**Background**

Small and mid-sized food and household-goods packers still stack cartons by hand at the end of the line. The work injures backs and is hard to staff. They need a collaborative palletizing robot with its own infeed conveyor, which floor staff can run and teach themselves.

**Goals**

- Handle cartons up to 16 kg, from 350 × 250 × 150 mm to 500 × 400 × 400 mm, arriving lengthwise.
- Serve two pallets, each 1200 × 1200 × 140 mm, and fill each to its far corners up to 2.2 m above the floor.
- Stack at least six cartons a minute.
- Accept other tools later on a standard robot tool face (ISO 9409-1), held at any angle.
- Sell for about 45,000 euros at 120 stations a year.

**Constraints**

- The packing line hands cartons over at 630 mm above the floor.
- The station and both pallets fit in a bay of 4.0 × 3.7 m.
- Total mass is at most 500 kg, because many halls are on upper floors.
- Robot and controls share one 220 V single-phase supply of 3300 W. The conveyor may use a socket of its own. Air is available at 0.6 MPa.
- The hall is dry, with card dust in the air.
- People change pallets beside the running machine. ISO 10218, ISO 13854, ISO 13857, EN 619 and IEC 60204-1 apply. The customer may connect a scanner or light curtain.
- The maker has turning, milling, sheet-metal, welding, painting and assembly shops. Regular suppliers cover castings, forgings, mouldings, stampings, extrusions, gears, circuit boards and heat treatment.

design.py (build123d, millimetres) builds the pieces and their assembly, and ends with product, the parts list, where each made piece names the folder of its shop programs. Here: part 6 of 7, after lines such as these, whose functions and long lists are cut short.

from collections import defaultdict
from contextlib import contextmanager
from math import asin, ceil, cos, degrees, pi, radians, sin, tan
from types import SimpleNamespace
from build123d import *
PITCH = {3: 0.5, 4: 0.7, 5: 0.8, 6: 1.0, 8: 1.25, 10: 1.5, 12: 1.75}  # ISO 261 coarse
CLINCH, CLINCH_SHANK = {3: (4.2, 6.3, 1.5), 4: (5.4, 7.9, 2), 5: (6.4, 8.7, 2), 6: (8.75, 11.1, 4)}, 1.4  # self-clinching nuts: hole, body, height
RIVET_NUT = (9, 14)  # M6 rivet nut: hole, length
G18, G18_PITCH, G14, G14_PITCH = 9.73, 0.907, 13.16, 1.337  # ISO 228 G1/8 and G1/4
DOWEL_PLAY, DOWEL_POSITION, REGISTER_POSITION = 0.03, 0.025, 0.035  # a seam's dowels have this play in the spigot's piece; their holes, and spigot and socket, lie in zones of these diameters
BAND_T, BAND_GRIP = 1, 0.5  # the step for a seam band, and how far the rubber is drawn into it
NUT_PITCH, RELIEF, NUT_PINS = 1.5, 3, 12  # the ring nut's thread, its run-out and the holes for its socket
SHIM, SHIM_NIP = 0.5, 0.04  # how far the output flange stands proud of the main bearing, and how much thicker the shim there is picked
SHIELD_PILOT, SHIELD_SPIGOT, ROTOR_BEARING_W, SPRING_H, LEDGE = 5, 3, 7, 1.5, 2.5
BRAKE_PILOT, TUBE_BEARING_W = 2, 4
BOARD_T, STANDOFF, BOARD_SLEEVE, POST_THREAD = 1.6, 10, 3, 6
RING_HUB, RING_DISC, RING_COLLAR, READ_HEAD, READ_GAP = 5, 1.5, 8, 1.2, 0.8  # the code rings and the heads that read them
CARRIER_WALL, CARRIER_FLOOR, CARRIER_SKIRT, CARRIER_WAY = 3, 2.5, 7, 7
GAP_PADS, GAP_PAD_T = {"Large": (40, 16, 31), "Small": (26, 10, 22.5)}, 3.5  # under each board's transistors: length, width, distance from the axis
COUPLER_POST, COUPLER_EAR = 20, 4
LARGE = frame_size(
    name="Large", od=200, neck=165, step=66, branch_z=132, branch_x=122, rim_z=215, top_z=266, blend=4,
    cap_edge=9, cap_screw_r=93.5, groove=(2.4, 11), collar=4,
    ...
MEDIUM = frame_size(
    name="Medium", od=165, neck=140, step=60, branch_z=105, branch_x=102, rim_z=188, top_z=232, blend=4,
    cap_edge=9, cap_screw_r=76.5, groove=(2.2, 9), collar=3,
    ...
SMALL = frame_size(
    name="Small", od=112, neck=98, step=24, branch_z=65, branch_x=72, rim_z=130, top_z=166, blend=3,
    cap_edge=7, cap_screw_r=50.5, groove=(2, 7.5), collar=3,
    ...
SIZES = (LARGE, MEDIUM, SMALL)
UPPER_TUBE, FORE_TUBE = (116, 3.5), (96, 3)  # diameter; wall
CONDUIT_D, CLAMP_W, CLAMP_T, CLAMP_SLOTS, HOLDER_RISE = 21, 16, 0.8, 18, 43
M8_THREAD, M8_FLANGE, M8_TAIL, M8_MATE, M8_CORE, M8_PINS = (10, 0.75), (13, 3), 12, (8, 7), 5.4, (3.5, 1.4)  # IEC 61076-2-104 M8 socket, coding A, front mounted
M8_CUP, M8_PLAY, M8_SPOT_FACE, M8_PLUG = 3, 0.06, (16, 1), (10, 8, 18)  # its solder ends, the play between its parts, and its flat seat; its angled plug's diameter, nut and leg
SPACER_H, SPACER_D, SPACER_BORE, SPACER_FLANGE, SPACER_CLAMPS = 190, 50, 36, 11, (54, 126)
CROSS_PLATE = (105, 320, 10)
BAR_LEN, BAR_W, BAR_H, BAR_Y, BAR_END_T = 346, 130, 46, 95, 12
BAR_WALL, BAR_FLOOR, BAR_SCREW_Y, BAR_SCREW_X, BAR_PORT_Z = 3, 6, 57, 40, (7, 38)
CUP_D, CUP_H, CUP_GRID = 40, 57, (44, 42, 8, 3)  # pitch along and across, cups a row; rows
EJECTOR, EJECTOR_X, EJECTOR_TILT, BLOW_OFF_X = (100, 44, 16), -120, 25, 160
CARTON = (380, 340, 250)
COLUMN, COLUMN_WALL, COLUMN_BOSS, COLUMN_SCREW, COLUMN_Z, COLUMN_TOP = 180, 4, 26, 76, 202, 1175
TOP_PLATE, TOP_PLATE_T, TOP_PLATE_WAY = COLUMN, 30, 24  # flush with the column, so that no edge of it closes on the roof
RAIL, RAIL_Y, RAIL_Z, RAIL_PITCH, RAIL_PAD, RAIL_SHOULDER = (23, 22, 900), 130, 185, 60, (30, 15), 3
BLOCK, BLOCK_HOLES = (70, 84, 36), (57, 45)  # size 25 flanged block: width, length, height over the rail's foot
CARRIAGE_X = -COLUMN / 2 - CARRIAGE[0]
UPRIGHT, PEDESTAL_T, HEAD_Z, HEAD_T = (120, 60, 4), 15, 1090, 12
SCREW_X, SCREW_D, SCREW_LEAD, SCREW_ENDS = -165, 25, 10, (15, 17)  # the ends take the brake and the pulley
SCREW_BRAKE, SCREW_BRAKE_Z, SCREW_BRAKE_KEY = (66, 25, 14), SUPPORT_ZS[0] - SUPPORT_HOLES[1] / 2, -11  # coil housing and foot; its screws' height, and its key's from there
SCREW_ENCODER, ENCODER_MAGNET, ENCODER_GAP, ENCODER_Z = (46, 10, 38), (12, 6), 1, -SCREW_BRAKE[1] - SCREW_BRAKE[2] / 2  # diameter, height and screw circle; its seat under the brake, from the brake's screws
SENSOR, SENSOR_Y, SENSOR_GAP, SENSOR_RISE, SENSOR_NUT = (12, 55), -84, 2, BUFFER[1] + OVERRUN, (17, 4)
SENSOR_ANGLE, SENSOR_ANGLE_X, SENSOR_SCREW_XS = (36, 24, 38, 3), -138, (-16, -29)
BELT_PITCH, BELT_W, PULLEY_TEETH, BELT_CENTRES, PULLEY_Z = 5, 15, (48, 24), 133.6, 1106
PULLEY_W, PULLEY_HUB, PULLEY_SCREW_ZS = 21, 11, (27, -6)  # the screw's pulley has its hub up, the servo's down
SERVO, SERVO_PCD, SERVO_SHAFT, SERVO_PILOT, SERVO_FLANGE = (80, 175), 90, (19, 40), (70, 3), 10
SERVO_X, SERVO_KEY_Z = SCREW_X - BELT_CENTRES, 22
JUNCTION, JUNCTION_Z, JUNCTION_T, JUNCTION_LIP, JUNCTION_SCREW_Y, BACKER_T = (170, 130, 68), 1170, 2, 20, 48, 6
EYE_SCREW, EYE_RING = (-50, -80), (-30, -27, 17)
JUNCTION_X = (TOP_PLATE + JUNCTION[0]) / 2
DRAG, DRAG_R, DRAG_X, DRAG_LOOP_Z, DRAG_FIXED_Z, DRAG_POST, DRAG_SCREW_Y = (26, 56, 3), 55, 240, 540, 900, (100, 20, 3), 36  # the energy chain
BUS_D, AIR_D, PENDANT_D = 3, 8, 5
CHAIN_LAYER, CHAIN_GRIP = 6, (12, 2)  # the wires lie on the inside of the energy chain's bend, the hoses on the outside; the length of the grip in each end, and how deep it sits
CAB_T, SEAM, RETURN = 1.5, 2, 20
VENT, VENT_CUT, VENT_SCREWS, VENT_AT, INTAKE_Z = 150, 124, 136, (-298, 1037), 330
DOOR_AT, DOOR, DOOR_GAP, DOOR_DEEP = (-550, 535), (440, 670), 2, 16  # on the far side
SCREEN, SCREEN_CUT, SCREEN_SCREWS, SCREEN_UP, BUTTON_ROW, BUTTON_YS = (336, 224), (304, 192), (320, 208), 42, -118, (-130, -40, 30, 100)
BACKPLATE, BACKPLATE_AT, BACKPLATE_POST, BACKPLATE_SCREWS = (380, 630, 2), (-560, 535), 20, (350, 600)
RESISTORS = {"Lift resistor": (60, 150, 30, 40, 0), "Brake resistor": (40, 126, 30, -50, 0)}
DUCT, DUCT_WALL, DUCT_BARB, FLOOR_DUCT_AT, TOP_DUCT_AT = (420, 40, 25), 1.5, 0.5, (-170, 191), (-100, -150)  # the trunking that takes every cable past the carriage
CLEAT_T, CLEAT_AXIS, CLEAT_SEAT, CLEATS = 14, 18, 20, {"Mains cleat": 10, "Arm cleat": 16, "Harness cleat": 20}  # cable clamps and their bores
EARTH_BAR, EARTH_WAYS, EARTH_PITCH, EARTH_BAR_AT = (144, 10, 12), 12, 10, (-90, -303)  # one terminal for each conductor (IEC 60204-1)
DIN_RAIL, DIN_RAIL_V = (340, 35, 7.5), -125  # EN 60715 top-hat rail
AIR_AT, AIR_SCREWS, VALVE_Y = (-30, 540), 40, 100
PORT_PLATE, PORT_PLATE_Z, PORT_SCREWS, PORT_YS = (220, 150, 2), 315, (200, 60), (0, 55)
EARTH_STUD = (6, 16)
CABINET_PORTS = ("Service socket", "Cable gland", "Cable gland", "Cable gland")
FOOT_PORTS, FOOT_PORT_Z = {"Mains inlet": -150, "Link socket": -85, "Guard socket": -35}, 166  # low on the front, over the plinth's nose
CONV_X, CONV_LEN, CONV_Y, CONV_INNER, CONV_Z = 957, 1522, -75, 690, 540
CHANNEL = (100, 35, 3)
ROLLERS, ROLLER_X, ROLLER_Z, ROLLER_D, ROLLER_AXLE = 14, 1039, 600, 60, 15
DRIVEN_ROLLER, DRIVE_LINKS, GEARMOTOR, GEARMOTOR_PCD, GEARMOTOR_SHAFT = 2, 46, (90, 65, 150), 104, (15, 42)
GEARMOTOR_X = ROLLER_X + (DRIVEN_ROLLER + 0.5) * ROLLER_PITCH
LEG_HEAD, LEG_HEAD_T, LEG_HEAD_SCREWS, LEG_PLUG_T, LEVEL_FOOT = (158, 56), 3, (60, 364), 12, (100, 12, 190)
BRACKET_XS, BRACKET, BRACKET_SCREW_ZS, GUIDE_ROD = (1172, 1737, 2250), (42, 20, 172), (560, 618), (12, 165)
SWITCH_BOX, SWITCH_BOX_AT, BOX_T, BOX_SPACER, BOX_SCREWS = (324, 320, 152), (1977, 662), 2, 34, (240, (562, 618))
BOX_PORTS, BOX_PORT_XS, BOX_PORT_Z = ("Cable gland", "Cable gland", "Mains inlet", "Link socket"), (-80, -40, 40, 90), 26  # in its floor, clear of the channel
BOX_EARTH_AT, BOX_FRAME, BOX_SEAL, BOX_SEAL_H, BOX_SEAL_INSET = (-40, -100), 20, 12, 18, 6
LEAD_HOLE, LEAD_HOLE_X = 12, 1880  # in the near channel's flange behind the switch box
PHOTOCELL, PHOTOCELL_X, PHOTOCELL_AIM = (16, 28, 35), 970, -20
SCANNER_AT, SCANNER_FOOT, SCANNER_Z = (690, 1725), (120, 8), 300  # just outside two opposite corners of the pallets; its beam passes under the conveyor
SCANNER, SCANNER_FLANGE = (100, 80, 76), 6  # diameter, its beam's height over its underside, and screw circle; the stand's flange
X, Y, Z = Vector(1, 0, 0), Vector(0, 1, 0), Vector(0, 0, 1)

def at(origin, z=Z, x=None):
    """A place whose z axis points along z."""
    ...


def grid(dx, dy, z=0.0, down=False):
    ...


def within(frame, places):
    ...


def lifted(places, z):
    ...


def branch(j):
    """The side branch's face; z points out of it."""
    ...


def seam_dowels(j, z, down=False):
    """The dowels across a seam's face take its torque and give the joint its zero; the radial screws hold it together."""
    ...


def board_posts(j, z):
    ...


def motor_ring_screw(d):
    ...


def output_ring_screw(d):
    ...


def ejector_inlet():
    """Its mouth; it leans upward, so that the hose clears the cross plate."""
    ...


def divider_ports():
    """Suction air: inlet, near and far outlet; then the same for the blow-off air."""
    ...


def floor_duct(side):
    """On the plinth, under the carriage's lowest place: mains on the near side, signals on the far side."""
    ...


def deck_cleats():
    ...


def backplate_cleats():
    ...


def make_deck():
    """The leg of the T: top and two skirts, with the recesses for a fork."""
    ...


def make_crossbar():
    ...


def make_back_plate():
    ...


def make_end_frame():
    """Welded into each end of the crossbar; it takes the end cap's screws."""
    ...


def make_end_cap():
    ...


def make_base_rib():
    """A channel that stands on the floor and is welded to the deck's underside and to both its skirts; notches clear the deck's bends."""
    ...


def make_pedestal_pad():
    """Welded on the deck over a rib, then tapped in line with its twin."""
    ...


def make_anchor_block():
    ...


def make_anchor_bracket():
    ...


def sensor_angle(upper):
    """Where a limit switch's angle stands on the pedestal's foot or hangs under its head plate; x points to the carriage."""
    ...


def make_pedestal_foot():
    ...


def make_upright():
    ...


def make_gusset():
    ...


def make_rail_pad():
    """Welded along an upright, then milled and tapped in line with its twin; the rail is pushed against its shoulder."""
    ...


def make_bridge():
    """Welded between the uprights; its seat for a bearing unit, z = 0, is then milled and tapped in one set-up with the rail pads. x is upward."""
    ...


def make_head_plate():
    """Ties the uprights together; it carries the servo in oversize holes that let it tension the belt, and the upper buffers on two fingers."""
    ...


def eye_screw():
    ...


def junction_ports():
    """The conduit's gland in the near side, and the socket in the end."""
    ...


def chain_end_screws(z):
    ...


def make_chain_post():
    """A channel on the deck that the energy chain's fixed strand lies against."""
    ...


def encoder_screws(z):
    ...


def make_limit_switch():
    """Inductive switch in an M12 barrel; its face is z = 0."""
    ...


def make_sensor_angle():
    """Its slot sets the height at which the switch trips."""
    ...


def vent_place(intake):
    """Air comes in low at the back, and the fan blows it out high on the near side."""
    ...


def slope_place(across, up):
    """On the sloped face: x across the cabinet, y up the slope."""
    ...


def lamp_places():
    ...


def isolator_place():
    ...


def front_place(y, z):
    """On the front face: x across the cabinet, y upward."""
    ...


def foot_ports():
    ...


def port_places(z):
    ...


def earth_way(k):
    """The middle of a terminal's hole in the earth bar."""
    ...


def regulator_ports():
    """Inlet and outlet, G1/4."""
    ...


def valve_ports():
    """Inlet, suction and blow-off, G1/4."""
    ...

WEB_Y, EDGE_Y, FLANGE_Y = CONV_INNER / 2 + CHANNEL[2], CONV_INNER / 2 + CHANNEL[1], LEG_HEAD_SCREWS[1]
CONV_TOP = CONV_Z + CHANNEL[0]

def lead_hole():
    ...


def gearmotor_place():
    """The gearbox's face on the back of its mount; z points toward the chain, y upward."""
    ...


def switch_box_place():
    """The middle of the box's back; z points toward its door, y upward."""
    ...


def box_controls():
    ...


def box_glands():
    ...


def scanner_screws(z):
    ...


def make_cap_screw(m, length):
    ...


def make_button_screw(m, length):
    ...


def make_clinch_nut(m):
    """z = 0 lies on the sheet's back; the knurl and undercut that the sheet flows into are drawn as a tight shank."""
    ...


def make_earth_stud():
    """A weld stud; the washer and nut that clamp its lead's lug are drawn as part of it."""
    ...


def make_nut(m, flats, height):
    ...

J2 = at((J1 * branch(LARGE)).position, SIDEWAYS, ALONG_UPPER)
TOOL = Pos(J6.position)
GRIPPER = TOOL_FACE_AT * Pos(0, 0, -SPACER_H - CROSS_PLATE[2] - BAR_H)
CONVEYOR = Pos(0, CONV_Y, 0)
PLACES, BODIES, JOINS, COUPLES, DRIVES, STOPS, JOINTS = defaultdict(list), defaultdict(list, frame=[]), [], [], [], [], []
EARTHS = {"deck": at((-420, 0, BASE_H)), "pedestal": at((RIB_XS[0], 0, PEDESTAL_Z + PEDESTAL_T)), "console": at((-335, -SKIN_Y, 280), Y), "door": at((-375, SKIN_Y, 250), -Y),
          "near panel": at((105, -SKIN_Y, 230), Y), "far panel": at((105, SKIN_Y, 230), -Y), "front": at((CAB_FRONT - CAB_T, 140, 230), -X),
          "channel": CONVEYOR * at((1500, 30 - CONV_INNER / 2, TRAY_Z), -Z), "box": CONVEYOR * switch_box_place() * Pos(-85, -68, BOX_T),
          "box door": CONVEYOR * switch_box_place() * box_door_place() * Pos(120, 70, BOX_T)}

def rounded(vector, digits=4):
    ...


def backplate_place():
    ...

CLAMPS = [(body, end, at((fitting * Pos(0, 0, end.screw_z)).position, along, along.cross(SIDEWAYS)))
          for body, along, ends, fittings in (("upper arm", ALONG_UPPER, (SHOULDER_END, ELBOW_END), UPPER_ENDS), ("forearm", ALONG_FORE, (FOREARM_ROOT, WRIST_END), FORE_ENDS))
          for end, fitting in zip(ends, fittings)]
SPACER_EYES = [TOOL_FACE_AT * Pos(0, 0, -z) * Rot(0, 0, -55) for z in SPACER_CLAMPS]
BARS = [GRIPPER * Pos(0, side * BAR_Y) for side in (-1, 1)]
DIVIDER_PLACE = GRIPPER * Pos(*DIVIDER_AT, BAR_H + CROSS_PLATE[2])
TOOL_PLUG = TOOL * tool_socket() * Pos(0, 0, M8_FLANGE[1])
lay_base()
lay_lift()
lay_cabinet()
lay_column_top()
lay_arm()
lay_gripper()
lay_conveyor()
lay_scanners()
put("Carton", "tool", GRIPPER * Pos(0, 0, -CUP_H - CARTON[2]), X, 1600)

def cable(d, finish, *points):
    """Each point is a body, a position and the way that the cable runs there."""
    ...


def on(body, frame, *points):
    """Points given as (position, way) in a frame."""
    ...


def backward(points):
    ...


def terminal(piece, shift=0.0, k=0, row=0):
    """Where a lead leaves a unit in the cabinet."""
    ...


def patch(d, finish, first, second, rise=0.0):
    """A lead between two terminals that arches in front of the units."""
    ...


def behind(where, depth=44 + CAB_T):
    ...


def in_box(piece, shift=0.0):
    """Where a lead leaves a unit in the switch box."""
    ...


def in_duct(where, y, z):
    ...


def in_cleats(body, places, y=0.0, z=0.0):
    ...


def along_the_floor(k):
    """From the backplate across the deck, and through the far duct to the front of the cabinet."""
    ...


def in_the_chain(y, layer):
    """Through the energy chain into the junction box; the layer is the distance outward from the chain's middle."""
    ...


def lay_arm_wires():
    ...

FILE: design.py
def lay_conduit():
    """The black conduit with the suction and blow-off lines, which loops at base, elbow and wrist."""
    gland = Pos(JUNCTION_X, 0, JUNCTION_Z) * junction_ports()[0]
    eye = Pos(0, 0, COLUMN_TOP) * eye_screw()
    eyes = [on(body, where, ((end.tube[0] / 2 + HOLDER_RISE, 0, 0), Z))[0] for body, end, where in CLAMPS]
    upper_frame, fore_frame = CLAMPS[1][2], CLAMPS[2][2]
    spacer_r = SPACER_D / 2 + CONDUIT_D / 2 + 4
    cable(CONDUIT_D, "black rubber", *on("column", gland, ((0, 0, 26), Z), ((-75, 4, 95), -X)), *on("column", eye, (EYE_RING, (-1, 0.1, 0))),
          *on("column", Location(), ((-290, -10, 1212), Y), ((-200, 165, 1240), (1, 0.6, 0.4))), *on("shoulder", J2, ((-20, -150, LARGE.branch_z + 20), X)), eyes[0],
          *on("upper arm", CLAMPS[0][2], ((98, 0, 240), Z)), eyes[1], *on("upper arm", upper_frame, ((112, 0, 120), (0.1, 0, 1)), ((85, 60, 290), (-0.4, 0.9, 0.3))),
          *on("elbow", fore_frame, ((118, 40, -205), (0, -0.3, 1))), eyes[2], *on("forearm", fore_frame, ((70, 0, 330), Z)), eyes[3],
          *on("wrist", TOOL, ((190, -150, 45), (1, -0.1, -0.5)), ((300, -90, 14), Y), ((150, -30, 30), -X)),
          *on("tool", SPACER_EYES[0], ((spacer_r + 32, 16, 135), (-0.4, -0.3, -1)), ((spacer_r + 18, 2, 55), (-0.3, 0, -1)), ((spacer_r, 0, 8), -Z)), *on("tool", SPACER_EYES[1], ((spacer_r, 0, -16), -Z)))
    ports = [on("tool", DIVIDER_PLACE * port, ((0, 0, -6), Z), ((0, 0, 4), Z)) for port in divider_ports()]
    for k in (0, 1):
        cable(AIR_D, "white plastic", *on("tool", SPACER_EYES[1], ((spacer_r, 8 * k - 4, -16), -Z)), *backward(ports[3 * k]))
    for k, bar in enumerate(BARS):
        top, inlet = BAR_H + CROSS_PLATE[2], on("tool", bar * Pos(EJECTOR_X, 0, BAR_H) * ejector_inlet(), ((0, 0, 4), -Z), ((0, 0, -8), -Z))
        round_spacer = on("tool", GRIPPER, ((40, -70, top + 52), (1, 0.6, 0)), ((62, 0, top + 40), Y), ((10, 85, top + 26), (-1, 0.4, -0.2))) if k else []
        cable(AIR_D, "white plastic", *ports[1 + k], *round_spacer, *inlet)
        cable(AIR_D, "white plastic", *ports[4 + k], *on("tool", bar, ((80, -150 * k, top + 30), (0.6, 0.6 * k, 1)), ((125, -40 * k, top + 82), (1, 0.8 * k, 0)), ((BLOW_OFF_X, 0, BAR_H + 14), -Z)))
        cable(3, "grey plastic", *on("tool", TOOL_PLUG, ((1.6 - 3.2 * k, -M8_PLUG[2], M8_PLUG[1] + M8_PLUG[0] / 2), -Y), ((-14, -60, 22), (-0.3, -1, 0))), *on("tool", GRIPPER, ((-44, -40, BAR_H + 80), -Z)),
              *on("tool", bar, ((EJECTOR_X + 14, 0, BAR_H + 50), (-0.5, 0, -1)), ((EJECTOR_X + 10, 0, BAR_H + EJECTOR[2]), -Z)))


MAINS, SIGNAL, SAFETY = (7, "grey plastic"), (4, "blue plastic"), (4, "yellow plastic")


def through(port, piece):
    """From inside to the back of a socket, or out through a gland."""
    return on("frame", port, ((0, 0, -30), Z), ((0, 0, 24 if piece == "Cable gland" else -10), Z))


def lay_cabinet_wires():
    service, valve_gland, *hose_glands = (through(port, piece) for piece, port in zip(CABINET_PORTS, within(front_place(0, PORT_PLATE_Z), port_places(PORT_PLATE[2]))))
    inlet, link, guard = (through(port, piece) for piece, port in zip(FOOT_PORTS, foot_ports()))
    # mains
    *behind_duct, before_duct = deck_cleats()
    cable(CLEATS["Mains cleat"], "black rubber", *on("frame", isolator_place(), ((8, 0, -44 - CAB_T), -Z)), *on("frame", Location(), ((-712, 55, 775), -Y), ((-738, -110, 745), (0, -1, -0.5))),
          *in_cleats("frame", within(backplate_place(), backplate_cleats())), *on("frame", Location(), ((-732, -172, 235), -Z)), *in_cleats("frame", behind_duct),
          *in_duct(floor_duct(-1), 8, -5), *in_cleats("frame", [before_duct]), *inlet)
    patch(*MAINS, on("frame", isolator_place(), ((-8, 0, -44 - CAB_T), -Z)), terminal("Breaker", 6), 40)
    patch(*MAINS, terminal("Breaker", -6), terminal("Mains filter", 30))
    patch(*MAINS, terminal("Mains filter", -10), terminal("Contactor", -12))
    patch(*MAINS, terminal("Mains filter", -30), terminal("Control supply", -10), 12)
    patch(*MAINS, terminal("Contactor", 12), terminal("Contactor", 12, 1), -40)
    patch(*MAINS, terminal("Contactor", -12, 1), terminal("Drive supply", 100), 24)
    patch(*MAINS, terminal("Contactor", -2, 1), terminal("Lift drive", 18), 60)
    # 48 V, and the braking resistors
    patch(LARGE.wire, "red plastic", terminal("Drive supply", -30), terminal("Drive contactor", 14), -30)
    patch(LARGE.wire, "red plastic", terminal("Drive contactor", -6), terminal("Drive fuse", 24), -90)
    patch(MEDIUM.wire, "red plastic", terminal("Drive contactor", -14), terminal("Brake resistor", 6), 20)
    patch(MEDIUM.wire, "black plastic", terminal("Drive supply", -60), terminal("Brake resistor", -6), 30)
    patch(6, "white plastic", terminal("Lift drive", -14), terminal("Lift resistor"), 65)
    # 24 V
    patch(*SIGNAL, terminal("Control supply", 12), terminal("Terminal row", 16), -20)
    patch(*SIGNAL, terminal("Terminal row", 6), terminal("Motion controller", 90), 36)
    patch(*SIGNAL, terminal("Terminal row", 22), terminal("Lift drive", 3, row=1), 20)
    patch(*SIGNAL, terminal("Terminal row", -16), terminal("IO module", -16), -50)
    patch(*SIGNAL, terminal("Terminal row", -6), terminal("Safety relay", -5), -15)
    patch(*SIGNAL, terminal("Terminal row", 0), on("frame", vent_place(False), ((-52, -52, -39), -Z)), 30)
    # the stop circuit: both stop buttons, the pendant, the guard, the resistors' thermal switches and the reset in; the controller's stop, the lift's safe torque off and all contactors out
    patch(*SAFETY, terminal("Safety relay", 0), behind(slope_place(BUTTON_YS[0], BUTTON_ROW)), 70)
    patch(*SAFETY, terminal("Safety relay", 4.5), behind(slope_place(BUTTON_YS[3], BUTTON_ROW)), 64)
    cable(9, "yellow plastic", *terminal("Safety relay", -9), *along_the_floor(0), *link)
    cable(6, "yellow plastic", *terminal("Safety relay", -18), *along_the_floor(2), *guard)
    for k, piece in enumerate(RESISTORS):
        patch(*SAFETY, terminal("Safety relay", 13.5, row=k), terminal(piece, 10, row=1), 40 + 6 * k)
    patch(*SAFETY, terminal("Safety relay", 9), terminal("Motion controller", 65), 44)
    patch(*SAFETY, terminal("Safety relay", 0, row=1), terminal("Lift drive", -3, row=1), 52)
    for k in (0, 1):
        patch(*SAFETY, terminal("Safety relay", 4.5 + 4.5 * k, row=1), terminal("Contactor", 0, k), -25 + 10 * k)
    patch(*SAFETY, terminal("Safety relay", -1), terminal("Drive contactor", 4), -50)
    # signals
    for k, where in enumerate([*(slope_place(y, BUTTON_ROW) for y in BUTTON_YS[1:3]), *lamp_places()]):
        patch(3, "blue plastic", terminal("IO module", 4 * k), behind(where), 76 + 5 * k)
    cable(6, "blue plastic", *terminal("IO module", -8), *along_the_floor(1), *link)
    patch(5, "green plastic", terminal("Motion controller", -60), terminal("IO module", 20), 30)
    patch(5, "green plastic", terminal("Motion controller", -90), terminal("Lift drive", 0), 10)
    patch(6, "black plastic", terminal("Motion controller", 40), behind(slope_place(0, SCREEN_UP), 45), 10)
    cable(6, "black plastic", *terminal("Motion controller", 0), *along_the_floor(3), *service)
    # the lift
    for d, finish, y in ((8, "orange plastic", -6), (6, "green plastic", 6)):
        patch(d, finish, terminal("Lift drive", y * 1.3), on("frame", Pos(SERVO_X, 0, HEAD_Z), ((-SERVO[0] / 2 - 14, y, 45 - SERVO[1]), -X)), 30)
    lead_z = -SCREW_BRAKE[1] - 1
    patch(4, "orange plastic", terminal("Lift drive", -10, row=1), on("frame", Pos(SCREW_X, 0, SCREW_BRAKE_Z), ((-SCREW_BRAKE[0] / 2, 0, lead_z), -X), ((-80, -10, lead_z), -X), ((-170, -28, 60), (-1, 0, 2))), 10)
    patch(4, "green plastic", terminal("Lift drive", -17, row=1),
          on("frame", Pos(SCREW_X, 0, SCREW_BRAKE_Z), ((-SCREW_ENCODER[0] / 2, 0, ENCODER_Z - SCREW_ENCODER[1] / 2), -X), ((-80, 10, lead_z), -X), ((-170, -14, 60), (-1, 0, 2))), 16)
    for upper in (False, True):
        tail, angle = CARRIAGE_X - SENSOR_GAP - SENSOR[1] - SENSOR_ANGLE_X, sensor_angle(upper)
        patch(3, "black plastic", terminal("Lift drive", 9 + 4 * upper, row=1),
              on("frame", angle, ((tail, 0, SENSOR_RISE), -X), ((tail - 20, 0, SENSOR_RISE + 25), Z), ((tail - 20, 0, SENSOR_RISE + 70), Z), ((tail - 50, 0, SENSOR_RISE + 100), -X), ((tail - 200, 0, SENSOR_RISE + 100), -X)), 20)
    # air
    valve, regulator = front_place(VALVE_Y, AIR_AT[1]), front_place(*AIR_AT)
    supply, *outlets = (on("frame", valve * port, ((0, 0, 7), Z), ((0, 0, 24), Z)) for port in valve_ports())
    cable(6, "white plastic", *terminal("IO module", -20), *along_the_floor(4), *valve_gland, *on("frame", valve, ((-78, -130, 56), (0.3, 1, 0)), ((-44, 20, 66), (0.4, 1, 0)), ((-12, 40, 46), -Z)))
    cable(AIR_D, "white plastic", *on("frame", regulator * regulator_ports()[1], ((0, 0, 7), Z)), *backward(supply))
    gland = Pos(JUNCTION_X, 0, JUNCTION_Z) * junction_ports()[0]
    for k, outlet, port in zip((-1, 1), outlets[::-1], hose_glands):
        cable(AIR_D, "white plastic", *outlet, *on("frame", valve, ((-20 - 16 * k, -180 + 25 * k, 56), (-0.3, -1, 0))), *backward(port),
              *on("frame", Location(), ((270, 100 + 6 * k, 500), Z), ((200, 100 + 6 * k, 940), (-0.5, 0, 1)), ((DRAG_X - 2 * DRAG_R - CHAIN_LAYER, 50 + 8 * k, 1000 - 6 * k), -Y)), *in_the_chain(AIR_D * k, CHAIN_LAYER),
              *on("column", gland, ((38 + 4 * k, 8, -52 - 8 * k), (-1, 0, 0.4)), ((4 * k, 0, -10), Z), ((4 * k, 0, 26), Z)))


def lay_box_wires():
    box = CONVEYOR * switch_box_place()
    cell_gland, motor_gland, inlet, link = (through(port, piece) for piece, port in zip(BOX_PORTS, within(box, box_glands())))
    isolator_body, start, halt, stop = within(box, box_controls())

    def across(kind, first, second, front):
        """A lead that arches in front of the units, this far from the box's back."""
        a, b = ((box.inverse() * Pos(p)).position for p in (first[-1][1], second[-1][1]))
        cable(*kind, *first, *on("frame", box, (((a.X + b.X) / 2, (a.Y + b.Y) / 2, front), (b.X - a.X, b.Y - a.Y, 0))), *backward(second))

    def under(control, shift=0.0):
        return on("frame", control, ((shift, 0, -44 - BOX_T), -Z), ((shift, -20, -66), -Y))

    cable(*MAINS, *backward(inlet), *on("frame", box, ((49, -60, 78), Y), ((20, 88, 70), -X)), *on("frame", isolator_body, ((8, 0, -44 - BOX_T), Z)))
    across(MAINS, under(isolator_body, -6), in_box("Box breaker", -7), 125)
    across(MAINS, in_box("Box breaker", 7), in_box("Box contactor", -12), 140)
    across(MAINS, in_box("Box contactor", -3), in_box("Inverter", 24), 136)
    across(SAFETY, under(stop, 6), in_box("Box contactor", 12), 128)
    for kind, control, shift in ((SIGNAL, start, -9), (SIGNAL, halt, -3), (SAFETY, stop, 20)):
        across(kind, under(control), in_box("Box terminals", shift), 150)
    across(SAFETY, in_box("Box terminals", -21), in_box("Inverter", 14), 132)
    cable(9, "grey plastic", *backward(link), *on("frame", box, ((90, -116, 62), (0, 0.3, 1))), *backward(in_box("Box terminals", 9)))
    face, x = CONVEYOR * Pos(GEARMOTOR_X, 0, 0) * gearmotor_place(), SWITCH_BOX_AT[0] + BOX_PORT_XS[1]
    cable(8, "black rubber", *in_box("Inverter", -20), *on("frame", box, ((-34, -92, 125), (0, -1, -0.6))), *motor_gland,
          *on("frame", CONVEYOR, ((x, -FLANGE_Y - 18, 452), Y), ((x - 40, -280, CONV_Z - 10), (-1, 1, 0.5)), ((GEARMOTOR_X + 240, -215, CONV_Z + 4), -X)),
          *on("frame", face, ((GEARMOTOR[0] / 2 + 26, 0, -GEARMOTOR[1] - 42), -X)))
    run_y, run_z, x = -WEB_Y - 5.5, CONV_Z + CHANNEL[2] + 4, SWITCH_BOX_AT[0] + BOX_PORT_XS[0]
    cable(6, "black rubber", *on("frame", CONVEYOR, ((PHOTOCELL_X + 2, -FLANGE_Y - 13, CONV_TOP + 22), (0.3, -1, 0)), ((PHOTOCELL_X + 16, -EDGE_Y - 14, CONV_TOP - 30), -Z),
                                 *(((each, run_y, run_z), X) for each in (PHOTOCELL_X + 62, BRACKET_XS[0], GEARMOTOR_X + 120, BRACKET_XS[1])), ((LEAD_HOLE_X - 26, -FLANGE_Y, 578), X)),
          *on("frame", CONVEYOR * lead_hole(), ((0, 0, -8), Z), ((0, 0, 4), Z)), *on("frame", CONVEYOR, ((x - 9, -FLANGE_Y - 22, 456), (0.4, -1, 0))),
          *backward(cell_gland), *on("frame", box, ((-50, -122, 70), X), ((30, -112, 90), (1, 0.3, 0))), *backward(in_box("Box terminals", -15)))


def lay_earths():
    """Green and yellow leads from the two earth bars, one to each terminal and each stud; the conveyor's frame has its own from the gearmotor's terminal box."""
    wire = (3.5, "#9cc428 plastic")
    box = CONVEYOR * switch_box_place()
    cabinet_bar, box_bar = backplate_place() * Pos(EARTH_BAR_AT), box * Pos(*BOX_EARTH_AT, BOX_T)

    def way(bar, k):
        return on("frame", bar, (earth_way(k), -Y), (earth_way(k) - Y * 6, -Y), (earth_way(k) + Vector(0, -20, 22), Z))

    def lead(start, name, *between):
        cable(*wire, *start, *on("frame", Location(), *between), *on("door" if name == "door" else "frame", EARTHS[name], ((0, 0, EARTH_STUD[1]), -Z)))

    def near_duct(k):
        return way(cabinet_bar, k) + on("frame", Location(), ((-412 - 10 * k, -148, 188), -Z)) + in_duct(floor_duct(-1), 6 * k - 18, 5)

    # the incoming protective earth, straight from the inlet's earth pin
    cable(*wire, *near_duct(2), *on("frame", Location(), ((200, -184, 163), X)), *on("frame", foot_ports()[0], ((-7, 0, -30), Z), ((-7, 0, -10), Z)))
    lead(way(cabinet_bar, 0), "console", ((-370, -145, 255), (1, 0, 1)))
    lead(near_duct(1), "near panel", ((95, -178, 200), Z))
    lead(way(cabinet_bar, 3), "pedestal", ((-385, -40, 235), (1, 1, 0)))
    lead(way(cabinet_bar, 4) + along_the_floor(7)[1:], "far panel", ((95, 178, 200), Z))
    lead(way(cabinet_bar, 5) + along_the_floor(6)[1:], "front", ((230, 170, 190), (1, -0.3, 0.4)))
    lead(way(cabinet_bar, 6), "deck", ((-445, -60, 215), (0.4, 1, 0)))
    lead(way(cabinet_bar, 7), "door", ((-470, 20, 215), Y), ((-385, 130, 230), Y))
    for k, (piece, shift) in enumerate((("Lift drive", 19), ("Lift resistor", -18), ("Drive supply", 120)), 8):
        patch(*wire, way(cabinet_bar, k), terminal(piece, shift, row=1), 4 * k - 20)
    cable(*wire, *way(cabinet_bar, 11), *on("frame", backplate_place(), ((40, -295, 100), X)), *backward(terminal("Mains filter", 10)))
    lead(way(box_bar, 0) + on("frame", box, ((-92, -92, 48), Y)), "box")
    lead(way(box_bar, 5) + on("frame", box, ((30, -128, 105), (1, 0, 0.4))), "box door")
    cable(*wire, *way(box_bar, 6), *on("frame", box, ((-12, -95, 128), (0, 1, 0.5))), *backward(in_box("Inverter", -6)))
    cable(*wire, *way(box_bar, 7), *on("frame", box, ((10, -116, 44), X)), *on("frame", box * box_glands()[2], ((-5, 0, -10), Z)))
    lead(on("frame", CONVEYOR * Pos(GEARMOTOR_X, 0, 0) * gearmotor_place(), ((GEARMOTOR[0] / 2 + 26, 12, -GEARMOTOR[1] - 25), X)), "channel", ((1480, CONV_Y - 270, CONV_Z - 48), (0.5, -1, 0)))


lay_arm_wires()
lay_earths()
lay_conduit()
lay_cabinet_wires()
lay_box_wires()

# ---------------------------------------------------------------- what each piece is
PIECES = {}
S235, DC01, ALU, ALU_STRONG, ALU_PROFILE = "mild steel S235", "steel DC01", "aluminium 6061-T6", "aluminium 7075-T6", "aluminium 6063-T6"
BLACK, GREY, IVORY, SILVER, YELLOW, BRIGHT = "#111113 paint", "#e2e5e5 paint", "#e0ddd8 paint", "#c9cbd2 paint", "#ffc20a paint", "aluminium"


def made(material, finish, *names, **more):
    for name in names:
        PIECES[name] = {"folder": name.lower().replace(" ", "_"), "material": material, "finish": finish, **more}


def bought(name, what, material, finish, grams, *threads, **more):
    PIECES[name] = {"bought": what, "material": material, "finish": finish, "grams": grams, **({"threads": [t for some in threads for t in some]} if threads else {}), **more}


def thread(places, d, depth, male=False, pitch=None):
    """Threads that run down from each place."""
    return [{"male": male, "d": d, "pitch": pitch or PITCH[d], "from": rounded(where.position), "to": rounded((where * Pos(0, 0, -depth)).position)} for where in places]


FACE, UNDERSIDE = [at((0, 0, 0))], [at((0, 0, 0), -Z)]

made(S235, BLACK, "Deck", "Crossbar", "Back plate", "End frame", "End cap", "Base rib", "Pedestal pad", "Chain post", "Anchor block", "Anchor bracket",
     "Pedestal foot", "Upright", "Gusset", "Rail pad", "Bridge", "Head plate", "Collar", "Junction backer")
made(DC01, BLACK, "Junction tray", "Junction lid", "Well", "Well end")
made(ALU_PROFILE, BLACK, "Column")
made(ALU, BRIGHT, "Carriage", "Nut bracket", "Tool flange", "Tool spacer", "Cross plate")
made(ALU, "#6d737a paint", "Top plate")
made(S235, GREY, "Plinth", "Sill", "Roof rail")
made(DC01, GREY, "Console wrap", "Console near side", "Console far side", "Door", "Door stop", "Middle panel", "Front cover", "Front lid", "Port plate")
made("galvanised steel DX51D", "zinc steel", "Backplate")
made("aluminium 5052-H32", BRIGHT, "Resistor plate")
made(ALU, SILVER, "Arm foot", "Shoulder fitting")
made(ALU, "#16161a paint", "Upper arm tube", "Forearm tube", "Elbow fitting", "Forearm root", "Wrist fitting")
made("acetal (POM)", "#16161a plastic", "Bar end")
made(ALU_PROFILE, BRIGHT, "Gripper bar", "Guide")
made("rubber NBR", "black rubber", "Bar gasket")
made(S235, IVORY, "Near channel", "Far channel", "Leg", "Leg plug", "Leg head", "Cross brace", "Long brace", "Brace tab", "Tie", "End stop", "Nip guard", "Cover block", "Motor mount")
made(S235, "zinc steel", "Nut bar")
made(DC01, IVORY, "Switch box", "Box top", "Box floor", "Box frame", "Box door", "Chain tray")
made(DC01, YELLOW, "Chain cover", "Drive guard")
made("acetal (POM)", "#1626d8 plastic", "Guide strip")
made("FR4", "green", "Large driver board", "Small driver board")

for j in SIZES:
    size = j.name
    nut_thread = [at((0, 0, j.bearing_z - 1))], j.nut, j.bearing_z - j.mouth_z - 1.5
    made("aluminium A356", SILVER, f"{size} housing", threads=thread([at((0, 0, j.mouth_z), -Z)], j.nut, j.bearing_z - j.mouth_z - RELIEF - 0.5, pitch=NUT_PITCH))
    made(ALU_STRONG, BRIGHT, f"{size} ring nut", threads=thread(*nut_thread, True, NUT_PITCH))
    made(ALU_STRONG, BRIGHT, f"{size} output flange")
    made(ALU, BRIGHT, f"{size} cable tube", f"{size} front shield", f"{size} motor case", f"{size} board carrier")
    made(DC01, "blackened steel", f"{size} bearing retainer")
    made("alloy steel 42CrMo4", "blackened steel", f"{size} rotor shaft", f"{size} clamp disc")
    made("PC-ABS", "#ffc20a plastic", f"{size} cap")
    made("foam", "#c9cbd2 rubber", f"{size} cap gasket")
    gear = f"strain wave reducer, high-torque cup component set {j.gear} with hollow wave generator and bores to order, {j.ratio} to 1, average {j.gear_nm[0]} N m, peak {j.gear_nm[1]} N m"
    for part, material, grams in zip(("circular spline", "flexspline", "wave generator"), ("cast iron", "alloy steel", "bearing steel"), j.gear_grams):
        bought(f"{size} {part}", gear, material, "bright steel", grams)
    motor = f"frameless torque motor {j.stator} x {j.stack}, bore {j.rotor_bore}, {j.motor[0]} N m, peak {j.motor[1]} N m, wound for {j.motor[2]} rpm at most at 48 V"
    for part, material, finish, grams in zip(("stator", "windings", "rotor"), ("laminated silicon steel", "copper, potted", "steel ring with neodymium magnets"), ("steel", "copper", "nickel"), j.motor_grams):
        bought(f"{size} {part}", motor, material, finish, grams)
    for ring, grams in zip(("outer", "inner"), j.bearing_grams):
        bought(f"{size} main bearing {ring} ring", "crossed roller bearing {} x {} x {}, split outer ring, {} kN static".format(*j.bearing, j.bearing_kn), "bearing steel", "ground steel", grams)
        bought(f"{size} rotor bearing {ring} ring", "thin section ball bearing {} x {} x {}, sealed".format(*j.rotor_bearing, ROTOR_BEARING_W), "bearing steel", "ground steel", round(j.rotor_bearing[1] * 0.36))
        bought(f"{size} tube bearing {ring} ring", f"thin section ball bearing {j.tube_d} x {j.tube_seal[0]} x {TUBE_BEARING_W}, sealed", "bearing steel", "ground steel", round(j.tube_d / 8, 1))
    bought(f"{size} shim", f"shim rings DIN 988 {j.bearing[0]} x {j.shim_od}, picked for a nip of {SHIM_NIP} on the measured bearing, {SHIM} nominal", "steel", "bright steel",
           round((j.shim_od ** 2 - j.bearing[0] ** 2) / 300, 1))
    bought(f"{size} tube seal", "rotary shaft seal {} x {} x {}, FKM".format(j.tube_d, *j.tube_seal), "rubber FKM", "brown rubber", round(j.tube_d / 12, 1))
    brake = f"spring-applied brake, thin hollow type with hand release, {j.brake_nm} N m, lifted at 48 V and held at 24 V, bore {j.hub}, {j.brake_od} x {j.brake_h}"
    bought(f"{size} brake", brake, "steel", "blackened steel", j.brake_grams[0], thread(board_posts(j, j.brake_h), 3, POST_THREAD + 1.5))
    bought(f"{size} brake disc", brake, "steel with friction lining", "brown plastic", j.brake_grams[1])
    bought(f"{size} brake release", brake, "steel", "#d81e1e paint", j.brake_grams[2])
    encoder = f"dual absolute magnetic encoder, hubs with set screws, bores {j.hub} and {j.tube_d}, air gap {READ_GAP}, 17 and 19 bit, 5 V"
    bought(f"{size} motor code ring", encoder, "steel with magnetic track", "blackened steel", round(j.tube_d * 0.7 + 51), thread([motor_ring_screw(j.tube_d + 30)], 3, (j.tube_d + 30 - j.hub) / 2))
    bought(f"{size} output code ring", encoder, "steel with magnetic track", "blackened steel", round(j.tube_d + 4), thread([output_ring_screw(j.tube_d + 8)], 3, 4))
    bought(f"{size} reading board", encoder, "FR4", "green", round(j.post_pcd * 0.22))
    bought(f"{size} lip seal", f"rotary shaft seal {j.land} x {j.seal[0]} x {j.seal[1]}, NBR", "rubber NBR", "black rubber", round(j.land / 4))
    bought(f"{size} lead bush", f"cable bush for a {j.lead_d:g} mm hole, silicone", "silicone", "white plastic", 0.2)
    bought(f"{size} wave spring", f"wave spring washer for a {j.rotor_bearing[1]} mm bearing, free height 3, fitted {SPRING_H}", "spring steel", "blackened steel", 3, flexible=True)
    bought(f"{size} circlip", f"external circlip DIN 471 {j.hub} x {j.clip[1]}", "spring steel", "blackened steel", round(j.clip[0] ** 2 * j.clip[1] / 380, 1), flexible=True)
    bought(f"{size} seam band", f"flat sealing band, {j.band_w} wide, silicone, stretched 3 % onto {j.neck - 2 * BAND_T}", "silicone", "#c9cbd2 rubber", round(j.neck / 17))
for name, j in (("Shoulder band", LARGE), ("Forearm band", MEDIUM)):
    bought(name, f"flat sealing band, {j.band_w} wide, black silicone, stretched 3 % onto {j.neck - 2 * BAND_T}", "silicone", "black rubber", round(j.neck / 17))
for board, (length, width, _) in GAP_PADS.items():
    bought(f"{board} gap pad", f"self-adhesive thermal gap pad {length} x {width} x {GAP_PAD_T}, 5 W/m K", "rubber ACM", "grey rubber", round(length * width * GAP_PAD_T * 0.003, 1))
bought("Carrier bush", f"cable bush for a {CARRIER_WAY} mm hole, silicone", "silicone", "white plastic", 0.1)
bought("Standoff", f"hexagon standoff M3 x {STANDOFF}, male and female", "brass", "brass", 2.1, thread(FACE, 3, POST_THREAD, True), thread([at((0, 0, STANDOFF))], 3, STANDOFF - 2))
bought("Board sleeve", f"spacer sleeve 3.2 x 6 x {BOARD_SLEEVE}", "brass", "brass", 0.5)
connector = "circular connector M8 A, 4 pins, panel, front mount, 30 V, 3 A"
bought("Tool socket", connector, "brass, nickel plated", "nickel", 5, thread(FACE, M8_THREAD[0], M8_TAIL, True, M8_THREAD[1]), thread(lifted(FACE, M8_FLANGE[1]), *M8_MATE, pitch=1))
bought("Tool socket insert", connector, "pa66", "black plastic", 0.7)
bought("Tool socket contacts", connector, "brass, gold plated", "gold", 0.6)
bought("Tool plug", "moulded cable plug M8 A, 4 pins, angled, with two sensor leads, 30 V, 3 A", "PA6 with a brass nut", "black plastic", 6, thread(FACE, M8_MATE[0], M8_MATE[1] - 1, True, 1))
for size, what, grams in (("Large", "2 poles, 60 V 75 A, for 10 mm2", 7), ("Medium", "2 poles, 60 V 45 A, for 6 mm2", 4), ("Small", "2 poles, 60 V 25 A, for 2.5 mm2", 1.6), ("Bus", "4 poles, shielded, 30 V", 1)):
    bought(f"{size} plug", f"keyed crimp plug, {what}", "PA6 V0 with brass contacts", "green plastic" if size == "Bus" else "orange plastic", grams)
bought("Base socket", "keyed through socket for three 2-pole plugs of 60 V 75, 45 and 25 A and a bus plug", "PA6-GF30 V0", "black plastic", 28)
bought("Joint coupler", "keyed through socket for two 2-pole plugs of 60 V 45 and 25 A", "PA6-GF30 V0", "black plastic", 8)
bought("Coupler post", f"spacer sleeve 3.2 x 6 x {COUPLER_POST}", "brass", "brass", 3.4)
for tube, (d, _) in (("Upper arm", UPPER_TUBE), ("Forearm", FORE_TUBE)):
    clamp = f"worm-drive band clamp {d} mm with holder for {CONDUIT_D} mm conduit"
    bought(f"{tube} clamp", clamp, "stainless steel 304", "chrome", 60, flexible=True)
    bought(f"{tube} conduit holder", clamp, "PA6", "black plastic", 20)
strap = f"strap clamp {SPACER_D} mm with eye for {CONDUIT_D} mm conduit"
bought("Spacer strap", strap, "PA6", "black plastic", 3, flexible=True)
bought("Spacer eye", strap, "PA6", "black plastic", 7)
bought("Base eye", f"holder for {CONDUIT_D} mm conduit", "PA6", "black plastic", 14)

cup = f"bellows suction cup {CUP_D} mm, 2.5 folds, silicone, G1/8 male with a check valve that shuts when it misses the carton, 42 N"
bought("Suction cup", cup, "silicone", "#0f62d6 rubber", 12)
bought("Cup nipple", cup, "aluminium", "black plastic", 4, thread(FACE, G18, BAR_FLOOR, True, G18_PITCH))
bought("Ejector", "multi-stage vacuum ejector, 140 l/min of air, -85 kPa, with silencer, face seal, non-return valve and 12 V vacuum switch", "aluminium", BRIGHT, 170)
bought("Air divider", "push-in distributor for 8 mm tube, two circuits of one inlet and two outlets", "aluminium", "black plastic", 45)
bought("Push-in fitting", "push-in fitting G1/8 for 8 mm tube", "brass", "nickel", 14, thread(FACE, G18, 7, True, G18_PITCH))
bought("Carton", "corrugated carton {} x {} x {}".format(*CARTON), "card", "#c8873a paint", 380, prop=True)

guide = f"profile rail 25 with two flanged carriages, {RAIL[2]} long, 26.5 kN"
bought("Rail", guide, "bearing steel", "ground steel", 2890)
bought("Rail block", guide, "bearing steel", "ground steel", 590, thread(grid(*BLOCK_HOLES[::-1], BLOCK[2]), 8, 14))
ball_screw = f"ball screw and nut {SCREW_D} x {SCREW_LEAD}, thread 790 long, 29 kN"
bought("Ball screw", ball_screw, "bearing steel", "ground steel", 3100, thread([at((0, 0, HEAD_Z + 2))], 20, 16, True, 1))
bought("Ball nut", ball_screw, "bearing steel", "ground steel", 570)
bought("Lock nut", "bearing lock nut M20 x 1", "steel", "blackened steel", 35, thread(UNDERSIDE, 20, 11, pitch=1))
for kind, what, grams in (("Fixed", "BK20, paired angular contact bearings", 1200), ("Floating", "BF20, deep groove bearing", 720)):
    bought(f"{kind} support", f"screw support unit {what}", "steel", "blackened steel", grams)
    bought(f"{kind} support rings", f"screw support unit {what}", "bearing steel", "ground steel", grams / 12)
for name, material, finish, grams in (("Screw brake", "steel", "blackened steel", 720), ("Screw brake disc", "steel with friction lining", "brown plastic", 70)):
    bought(name, f"spring-applied safety brake on a foot, 3.2 N m, lifted at 24 V, bore {SCREW_ENDS[0]} with keyway, and threads for an encoder", material, finish, grams,
           *([thread(encoder_screws(ENCODER_Z), 3, 8)] if name == "Screw brake" else []))
screw_encoder = "absolute magnetic encoder for a shaft's end, reader and magnet, proof against a brake's stray field"
bought("Screw encoder", screw_encoder, "aluminium", "black paint", 45)
bought("Screw encoder magnet", screw_encoder, "neodymium magnet", "nickel", 5)
servo = "AC servo motor 1 kW, 220 V, 3.2 N m, peak 9.6 N m, 3000 rpm, 80 mm flange, with 24 V brake and absolute encoder"
bought("Lift servo", servo, "aluminium", "black paint", 3800)
bought("Lift servo shaft", servo, "steel", "bright steel", 170)
for name, teeth, bore, z, kind, grams in zip(("Screw pulley", "Servo pulley"), PULLEY_TEETH, (SCREW_ENDS[1], SERVO_SHAFT[0]), PULLEY_SCREW_ZS, ("no flanges", "two flanges"), (245, 60)):
    bought(name, f"timing pulley HTD 5M, {teeth} teeth, {kind}, bore {bore} with keyway", "aluminium", BRIGHT, grams, thread([at((0, bore / 2 + 7, z), Y)], 5, 7))
bought("Belt", f"timing belt HTD 5M, {BELT_W} wide, 450 long", "rubber CR", "black rubber", 28)
bought("Buffer", "rubber buffer 20 x 15, M6", "rubber NR", "black rubber", 11, thread(FACE, 6, 10, True))
bought("Limit switch", "inductive proximity switch M12 x 1, 4 mm on all metals, 24 V, normally closed", "brass", "nickel", 30, thread(FACE, SENSOR[0], SENSOR[1] - 8, True, 1))
bought("Sensor nut", "thin nut M12 x 1, 17 across flats", "brass", "nickel", 4, thread(UNDERSIDE, SENSOR[0], SENSOR_NUT[1], pitch=1))
bought("Sensor angle", "slotted mounting angle for M12 sensors", "stainless steel 304", "bright steel", 30)
bought("Chain fixed end", "fixed end bracket for an energy chain 26 x 50", "PA6-GF30", "black plastic", 45)
bought("Chain moving end", "moving end bracket for an energy chain 26 x 50, with brass inserts M5", "PA6-GF30", "black plastic", 50, thread(chain_end_screws(0), 5, 8))

for name, what, grams in (("Motion controller", "robot motion controller, EtherCAT master, 24 V 40 W", 2200), ("Lift drive", "EtherCAT servo drive 220 V 1 kW with braking chopper, two brake outputs, inputs for two encoders, limit inputs, safe torque off and safely limited speed and position", 1300),
                          ("Drive contactor", "direct current contactor 80 V 100 A with mirror contact, 24 V coil", 400), ("Drive supply", "enclosed power supply 220 V to 48 V, 3 kW, 62 A", 4000),
                          ("Mains filter", "mains filter 250 V 20 A", 400), ("Breaker", "miniature circuit breaker, 2 poles, 230 V C20", 240),
                          ("Contactor", "safety contactor 230 V 25 A, 24 V coil", 380), ("Safety relay", "configurable safety relay 24 V with six dual-channel inputs, monitored reset, instant and delayed outputs", 330),
                          ("Control supply", "rail power supply 220 V to 24 V, 240 W, 10 A", 600), ("IO module", "EtherCAT module, 16 inputs and 16 outputs, 24 V", 180),
                          ("Terminal row", "rail terminal blocks, 10 ways, 24 A", 110), ("Inverter", "frequency inverter 220 V 400 W with safe torque off", 800),
                          ("Drive fuse", "three-way fuse holder with 58 V fuses of 63, 32 and 20 A", 210), ("Box breaker", "surface-mounted circuit breaker, 2 poles, 230 V C6", 200),
                          ("Box contactor", "safety contactor 230 V 9 A with mirror contact, 24 V coil", 320), ("Box terminals", "surface-mounted terminal block, 12 ways, 24 V", 80)):
    bought(name, what, "PC-ABS V0" if grams < 900 else "aluminium", "light grey plastic", grams)
bought("Lift resistor", "aluminium-cased braking resistor 50 ohm 200 W with thermal switch", "aluminium", BRIGHT, 480)
bought("Brake resistor", "shunt regulator 48 V with aluminium-cased 200 W braking resistor and thermal switch", "aluminium", BRIGHT, 450)
for name, grams in (("Cable duct", 72), ("Cable duct lid", 45)):
    bought(name, "cable trunking {1} x {2} with snap-on lid, {0} long".format(*DUCT), "PVC", "grey plastic", grams)
for name, bore in CLEATS.items():
    bought(name, f"two-part cable clamp for {bore} mm", "PA6 V0", "black plastic", round(bore / 4 + 7))
bought("Chain grip", "strain relief insert for an energy chain 26 x 50", "rubber EPDM", "black rubber", 15)
bought("Earth bar", f"earth terminal bar, {EARTH_WAYS} ways of 10 mm2", "brass", "brass", 135)
bought("Top-hat rail", f"top-hat rail EN 60715 35 x 7.5, {DIN_RAIL[0]} long", "steel", "zinc steel", 115)
bought("Weld post", f"weld standoff M6, 12 x {BACKPLATE_POST}", "steel", GREY, 13, thread(UNDERSIDE, 6, BACKPLATE_POST))
for name, material, grams in (("Vent", "ABS V0", 170), ("Fan", "PBT-GF30 V0", 160)):
    bought(name, "filter grille 150 x 150 with brass inserts M4, the outlet with a 120 mm fan 24 V 5 W", material, "#ecece8 plastic" if name == "Vent" else "black plastic", grams,
           *([thread(grid(VENT_SCREWS, VENT_SCREWS, down=True), 4, 7.5)] if name == "Vent" else []))
bought("Touch screen", "touch panel 13.3 inch, 24 V 15 W", "aluminium", "dark grey paint", 2300, thread(grid(*SCREEN_SCREWS, down=True), 4, 7.5))
bought("Screen glass", "touch panel 13.3 inch, 24 V 15 W", "glass", "black plastic", 120)
BARREL, GLAND_THREAD = thread(FACE, 22, 14, True, 1), thread(FACE, 20, 10, True, 1.5)
for name, what, finish, grams in (("Stop button", "emergency stop head 22 mm, twist release", "#d81e1e plastic", 45), ("Start button", "push button head 22 mm, green", "#0d9a5c plastic", 20),
                                  ("Halt button", "push button head 22 mm, red", "#c2404e plastic", 20), ("Reset button", "push button head 22 mm, blue", "#1e58d8 plastic", 20),
                                  ("Pallet lamp", "signal lamp 45 mm, green, 24 V", "#16d070 plastic", 35), ("Isolator", "rotary isolator 230 V 25 A, red on yellow", "#ffb400 plastic", 70)):
    bought(name, what, "PC V0", finish, grams, BARREL)
bought("Isolator knob", PIECES["Isolator"]["bought"], "PC V0", "#d81e1e plastic", 15)
for name, what, grams in (("Contact block", "two-pole contact block, 24 V", 35), ("Lamp block", "LED block, 24 V", 25), ("Isolator body", "two-pole switch body, 230 V 25 A", 70)):
    bought(name, f"mounting ring for 22 mm heads with {what}", "PA6 V0", "black plastic", grams, thread(UNDERSIDE, 22, 14, pitch=1))
bought("Earth stud", "earthing weld stud M6 x 16 with toothed washer and nut", "steel", "copper", 9)
for m, (_, body, h) in CLINCH.items():
    bought(f"Clinch nut M{m}", f"self-clinching nut M{m}, knurled", "hardened steel", "zinc steel", round(body ** 2 * h / 190, 1), thread([at((0, 0, h))], m, h + CLINCH_SHANK))
bought("Rivet nut", "blind rivet nut M6, knurled, flush head", "steel", "zinc steel", 3.5, thread([at((0, 0, -6))], 6, RIVET_NUT[1] - 6))
bought("Cable gland", "cable gland M20 x 1.5", "PA6", "light grey plastic", 12, GLAND_THREAD)
bought("Conduit gland", f"conduit gland M20 x 1.5 for {CONDUIT_D} mm conduit", "PA6", "black plastic", 14, GLAND_THREAD)
bought("Service socket", "panel socket M20 with cap for a service computer, 24 V", "brass", "nickel", 60, GLAND_THREAD)
bought("Pendant socket", "square connector M20, 17 poles, 24 V, for a teach pendant with emergency stop and enabling switch, with a cap that bridges the stop's channels", "PC V0", "#e6e2da plastic", 45, GLAND_THREAD)
bought("Mains inlet", "mains inlet socket M20, 3 poles, 230 V 20 A", "PA6 V0", "black plastic", 30, GLAND_THREAD)
bought("Link socket", "panel socket M20, 16 poles, 24 V", "brass", "nickel", 45, GLAND_THREAD)
bought("Guard socket", "panel socket M20, 12 poles, 24 V, for a safety scanner, mat or light curtain", "brass", "nickel", 45, GLAND_THREAD)
bought("Way bush", f"cable bush for a {TOP_PLATE_WAY} mm hole", "rubber EPDM", "black rubber", 3)
bought("Grommet", f"cable grommet for a {LEAD_HOLE} mm hole in 3 mm sheet", "rubber EPDM", "black rubber", 1)
bought("Gland nut", "lock nut M20 x 1.5", "brass", "nickel", 7, thread(UNDERSIDE, 20, 4, pitch=1.5))
AIR_THREADS = thread([at((x, 20, 0), -Z) for x in (-AIR_SCREWS / 2, AIR_SCREWS / 2)], 5, 9)
bought("Filter regulator", "air filter regulator G1/4, 0.6 MPa, with gauge and bracket", "aluminium", "#b9b4ac paint", 420, AIR_THREADS, thread(regulator_ports(), G14, 11, pitch=G14_PITCH))
bought("Regulator knob", PIECES["Filter regulator"]["bought"], "POM", "black plastic", 30)
bought("Air valve", "a latching 3/2 and a normally closed 2/2 solenoid valve G1/4 on one base, 24 V 3 W", "aluminium", "#2a5fc0 paint", 380, AIR_THREADS, thread(valve_ports(), G14, 11, pitch=G14_PITCH))
bought("Air fitting", "push-in fitting G1/4 for 8 mm tube", "brass", "#3aa0e8 plastic", 20, thread(FACE, G14, 7, True, G14_PITCH))
bought("Air elbow", "swivel push-in elbow G1/4 for 8 mm tube", "PBT with a brass stem", "white plastic", 22, thread(FACE, G14, 7, True, G14_PITCH))
for name in ("Door hinge", "Door hinge leaf"):
    bought(name, "cabinet hinge 56 x 50, 180 degrees", "zinc", "black paint", 50)
bought("Lock body", "quarter-turn cabinet lock M20 with detent", "zinc", "chrome", 30, thread(FACE, 20, 16, True, 1.5))
bought("Lock plug", PIECES["Lock body"]["bought"], "zinc", "chrome", 16, thread([at((0, 0, -DOOR_DEEP - CAB_T - 2.9), -Z)], 5, 9))
bought("Lock tongue", "tongue for a quarter-turn lock, 8 mm square", "steel", "zinc steel", 14)

for name, finish, grams in (("Roller", "chrome", 1800), ("Roller axle", "zinc steel", 930)):
    bought(name, f"conveyor roller {ROLLER_D} x {CONV_INNER} on ball bearings, double sprocket 08B 13 teeth", "steel", finish, grams,
           *([thread(FACE + [at((0, 0, -CONV_INNER), -Z)], 8, 17)] if name == "Roller axle" else []))
bought("Roller chain", "roller chain 08B-1, simplex, 30 pitches", "steel", "grey steel", 265)
bought("Drive chain", f"roller chain 08B-1, simplex, {DRIVE_LINKS} pitches", "steel", "grey steel", 410)
bought("Drive sprocket", "sprocket 08B, 13 teeth, bore 15 with keyway", "steel", "blackened steel", 170, thread([at((0, 15, -16), Y)], 5, 7.5))
gearmotor = "three-phase geared motor 220 V 200 W, 15 to 1, 90 rpm, 17 N m, 90 mm frame with through holes"
bought("Gearmotor", gearmotor, "aluminium", "grey paint", 4600)
bought("Gearmotor shaft", gearmotor, "steel", "bright steel", 95)
bought("Levelling foot", "levelling foot M12, 100 mm base", "steel", "chrome", 380, thread([at((0, 0, LEVEL_FOOT[2]))], 12, LEVEL_FOOT[2] - 32, True))
bought("Guide bracket", "side guide bracket for a 12 mm rod, with brass inserts M8", "PA6-GF30", "black plastic", 220,
       thread([at((BRACKET[0] / 2, 0, CHANNEL[1] + BRACKET[1] / 2), X), at((0, 21, CHANNEL[1] + BRACKET[1] / 2), Y)], 8, 15))
bought("Bracket washer", "large washer ISO 7093 M6", "steel", "zinc steel", 2.8)
bought("Guide rod", f"side guide rod 12 x {GUIDE_ROD[1]} with M8 stud", "stainless steel 304", "chrome", 150, thread(FACE, 8, 11, True))
bought("Star knob", "star knob 46 mm with M8 stud", "PA6", "black plastic", 32, thread(UNDERSIDE, 8, 20, True))
bought("Box spacer", f"spacer sleeve 6.6 x 14 x {BOX_SPACER}", "aluminium", BRIGHT, 11)
for name in ("Hinge pin half", "Hinge socket half"):
    bought(name, "weld-on lift-off hinge 12 x 44", "steel", "black paint", 28)
bought("Box seal", f"self-adhesive hollow door seal {BOX_SEAL} x {BOX_SEAL_H}, 1.1 m", "rubber EPDM", "black rubber", 105)
bought("Clasp", "enclosure clasp, 53 mm hole pitch", "PA6", "black plastic", 18)
bought("Photocell", "diffuse photoelectric sensor 24 V, 300 mm", "PBT-GF30", "#6a7068 plastic", 25)
bought("Safety scanner", "safety laser scanner 24 V, 270 degrees, protective field 5.5 m, paired with its twin on one safe output", "aluminium", YELLOW, 1500, thread(scanner_screws(0), 5, 12))
bought("Scanner stand", f"floor stand for a safety scanner, {SCANNER_Z - SCANNER[1]} high", "steel", "black paint", 2000)

STANDARDS = {"Cap screw": "ISO4762", "Button screw": "ISO7380", "Sunk screw": "ISO10642", "Set screw": "ISO4026", "Nut": "ISO4032", "Washer": "ISO7089", "Dowel": "ISO2338"}
PLATED = {"Bright screw": "ISO7380", "Bright cap screw": "ISO4762"}
for name in PLACES:
    kind, _, size = name.rpartition(" ")
    if kind in STANDARDS and name not in PIECES:
        PIECES[name] = {"bought": f"{STANDARDS[kind]} {size}"}
    elif kind in PLATED:
        PIECES[name] = {"bought": f"{PLATED[kind]} {size}", "finish": "zinc steel"}
    elif kind == "Key":
        w, h, length = map(float, size.split("x"))
        bought(name, f"parallel key DIN 6885 A {size}", "steel C45", "bright steel", round(w * h * length * 0.0074, 1))


def seam_tolerances(j, deep, frame=Location()):
    """A seam's register and dowel holes are held to close positions and gauged from its face, so that any joint fits any link. The holes lie toward this z of the frame."""
    holes = [rounded(where.position) for where in within(frame, seam_dowels(j, deep))]
    face, register = (rounded((frame * Pos(0, y, z)).position) for y, z in ((j.spigot / 2 + 1, 0), (j.spigot / 2, -2)))
    return {"datums": [face, register, holes[0]], "features": [{"at": register, "position": REGISTER_POSITION}, *({"at": hole, "size": "H7", "position": DOWEL_POSITION} for hole in holes)]}


TOLERANCES = {"Arm foot": seam_tolerances(LARGE, -2), "Forearm root": seam_tolerances(MEDIUM, -2, Rot(180, 0, 0)), "Tool flange": seam_tolerances(SMALL, -2),
              "Shoulder fitting": seam_tolerances(LARGE, 2), "Elbow fitting": seam_tolerances(MEDIUM, 2), "Wrist fitting": seam_tolerances(SMALL, 2),
              **{f"{j.name} housing": seam_tolerances(j, -2, branch(j)) for j in SIZES}, **{f"{j.name} output flange": seam_tolerances(j, 2) for j in SIZES}}


def copies(name, piece):
    return [where * piece for where in PLACES[name]]


if __name__ == "__main__":
    assembly = Compound(children=[
        *copies("Deck", make_deck()),  # Deck
        *copies("Clinch nut M6", make_clinch_nut(6)),  # Clinch nut M6
        *copies("Earth stud", make_earth_stud()),  # Earth stud
        *copies("Base rib", make_base_rib()),  # Base rib
        *copies("Back plate", make_back_plate()),  # Back plate
        *copies("Crossbar", make_crossbar()),  # Crossbar
        *copies("Pedestal pad", make_pedestal_pad()),  # Pedestal pad
        *copies("Chain post", make_chain_post()),  # Chain post
        *copies("Clinch nut M5", make_clinch_nut(5)),  # Clinch nut M5
        *copies("End frame", make_end_frame()),  # End frame
        *copies("Anchor block", make_anchor_block()),  # Anchor block
        *copies("End cap", make_end_cap()),  # End cap
        *copies("Button screw M5x10", make_button_screw(5, 10)),  # Button screw M5x10
        *copies("Bright screw M5x10", make_button_screw(5, 10)),  # Bright screw M5x10
        *copies("Bright screw M6x8", make_button_screw(6, 8)),  # Bright screw M6x8
        *copies("Bright cap screw M10x25", make_cap_screw(10, 25)),  # Bright cap screw M10x25
        *copies("Anchor bracket", make_anchor_bracket()),  # Anchor bracket
        *copies("Pedestal foot", make_pedestal_foot()),  # Pedestal foot
        *copies("Upright", make_upright()),  # Upright
        *copies("Rail pad", make_rail_pad()),  # Rail pad
        *copies("Gusset", make_gusset()),  # Gusset
        *copies("Bridge", make_bridge()),  # Bridge
        *copies("Head plate", make_head_plate()),  # Head plate
        *copies("Cap screw M12x30", make_cap_screw(12, 30)),  # Cap screw M12x30
        *copies("Sensor angle", make_sensor_angle()),  # Sensor angle
        *copies("Limit switch", make_limit_switch()),  # Limit switch
        *copies("Sensor nut", make_nut(SENSOR[0], *SENSOR_NUT)),  # Sensor nut
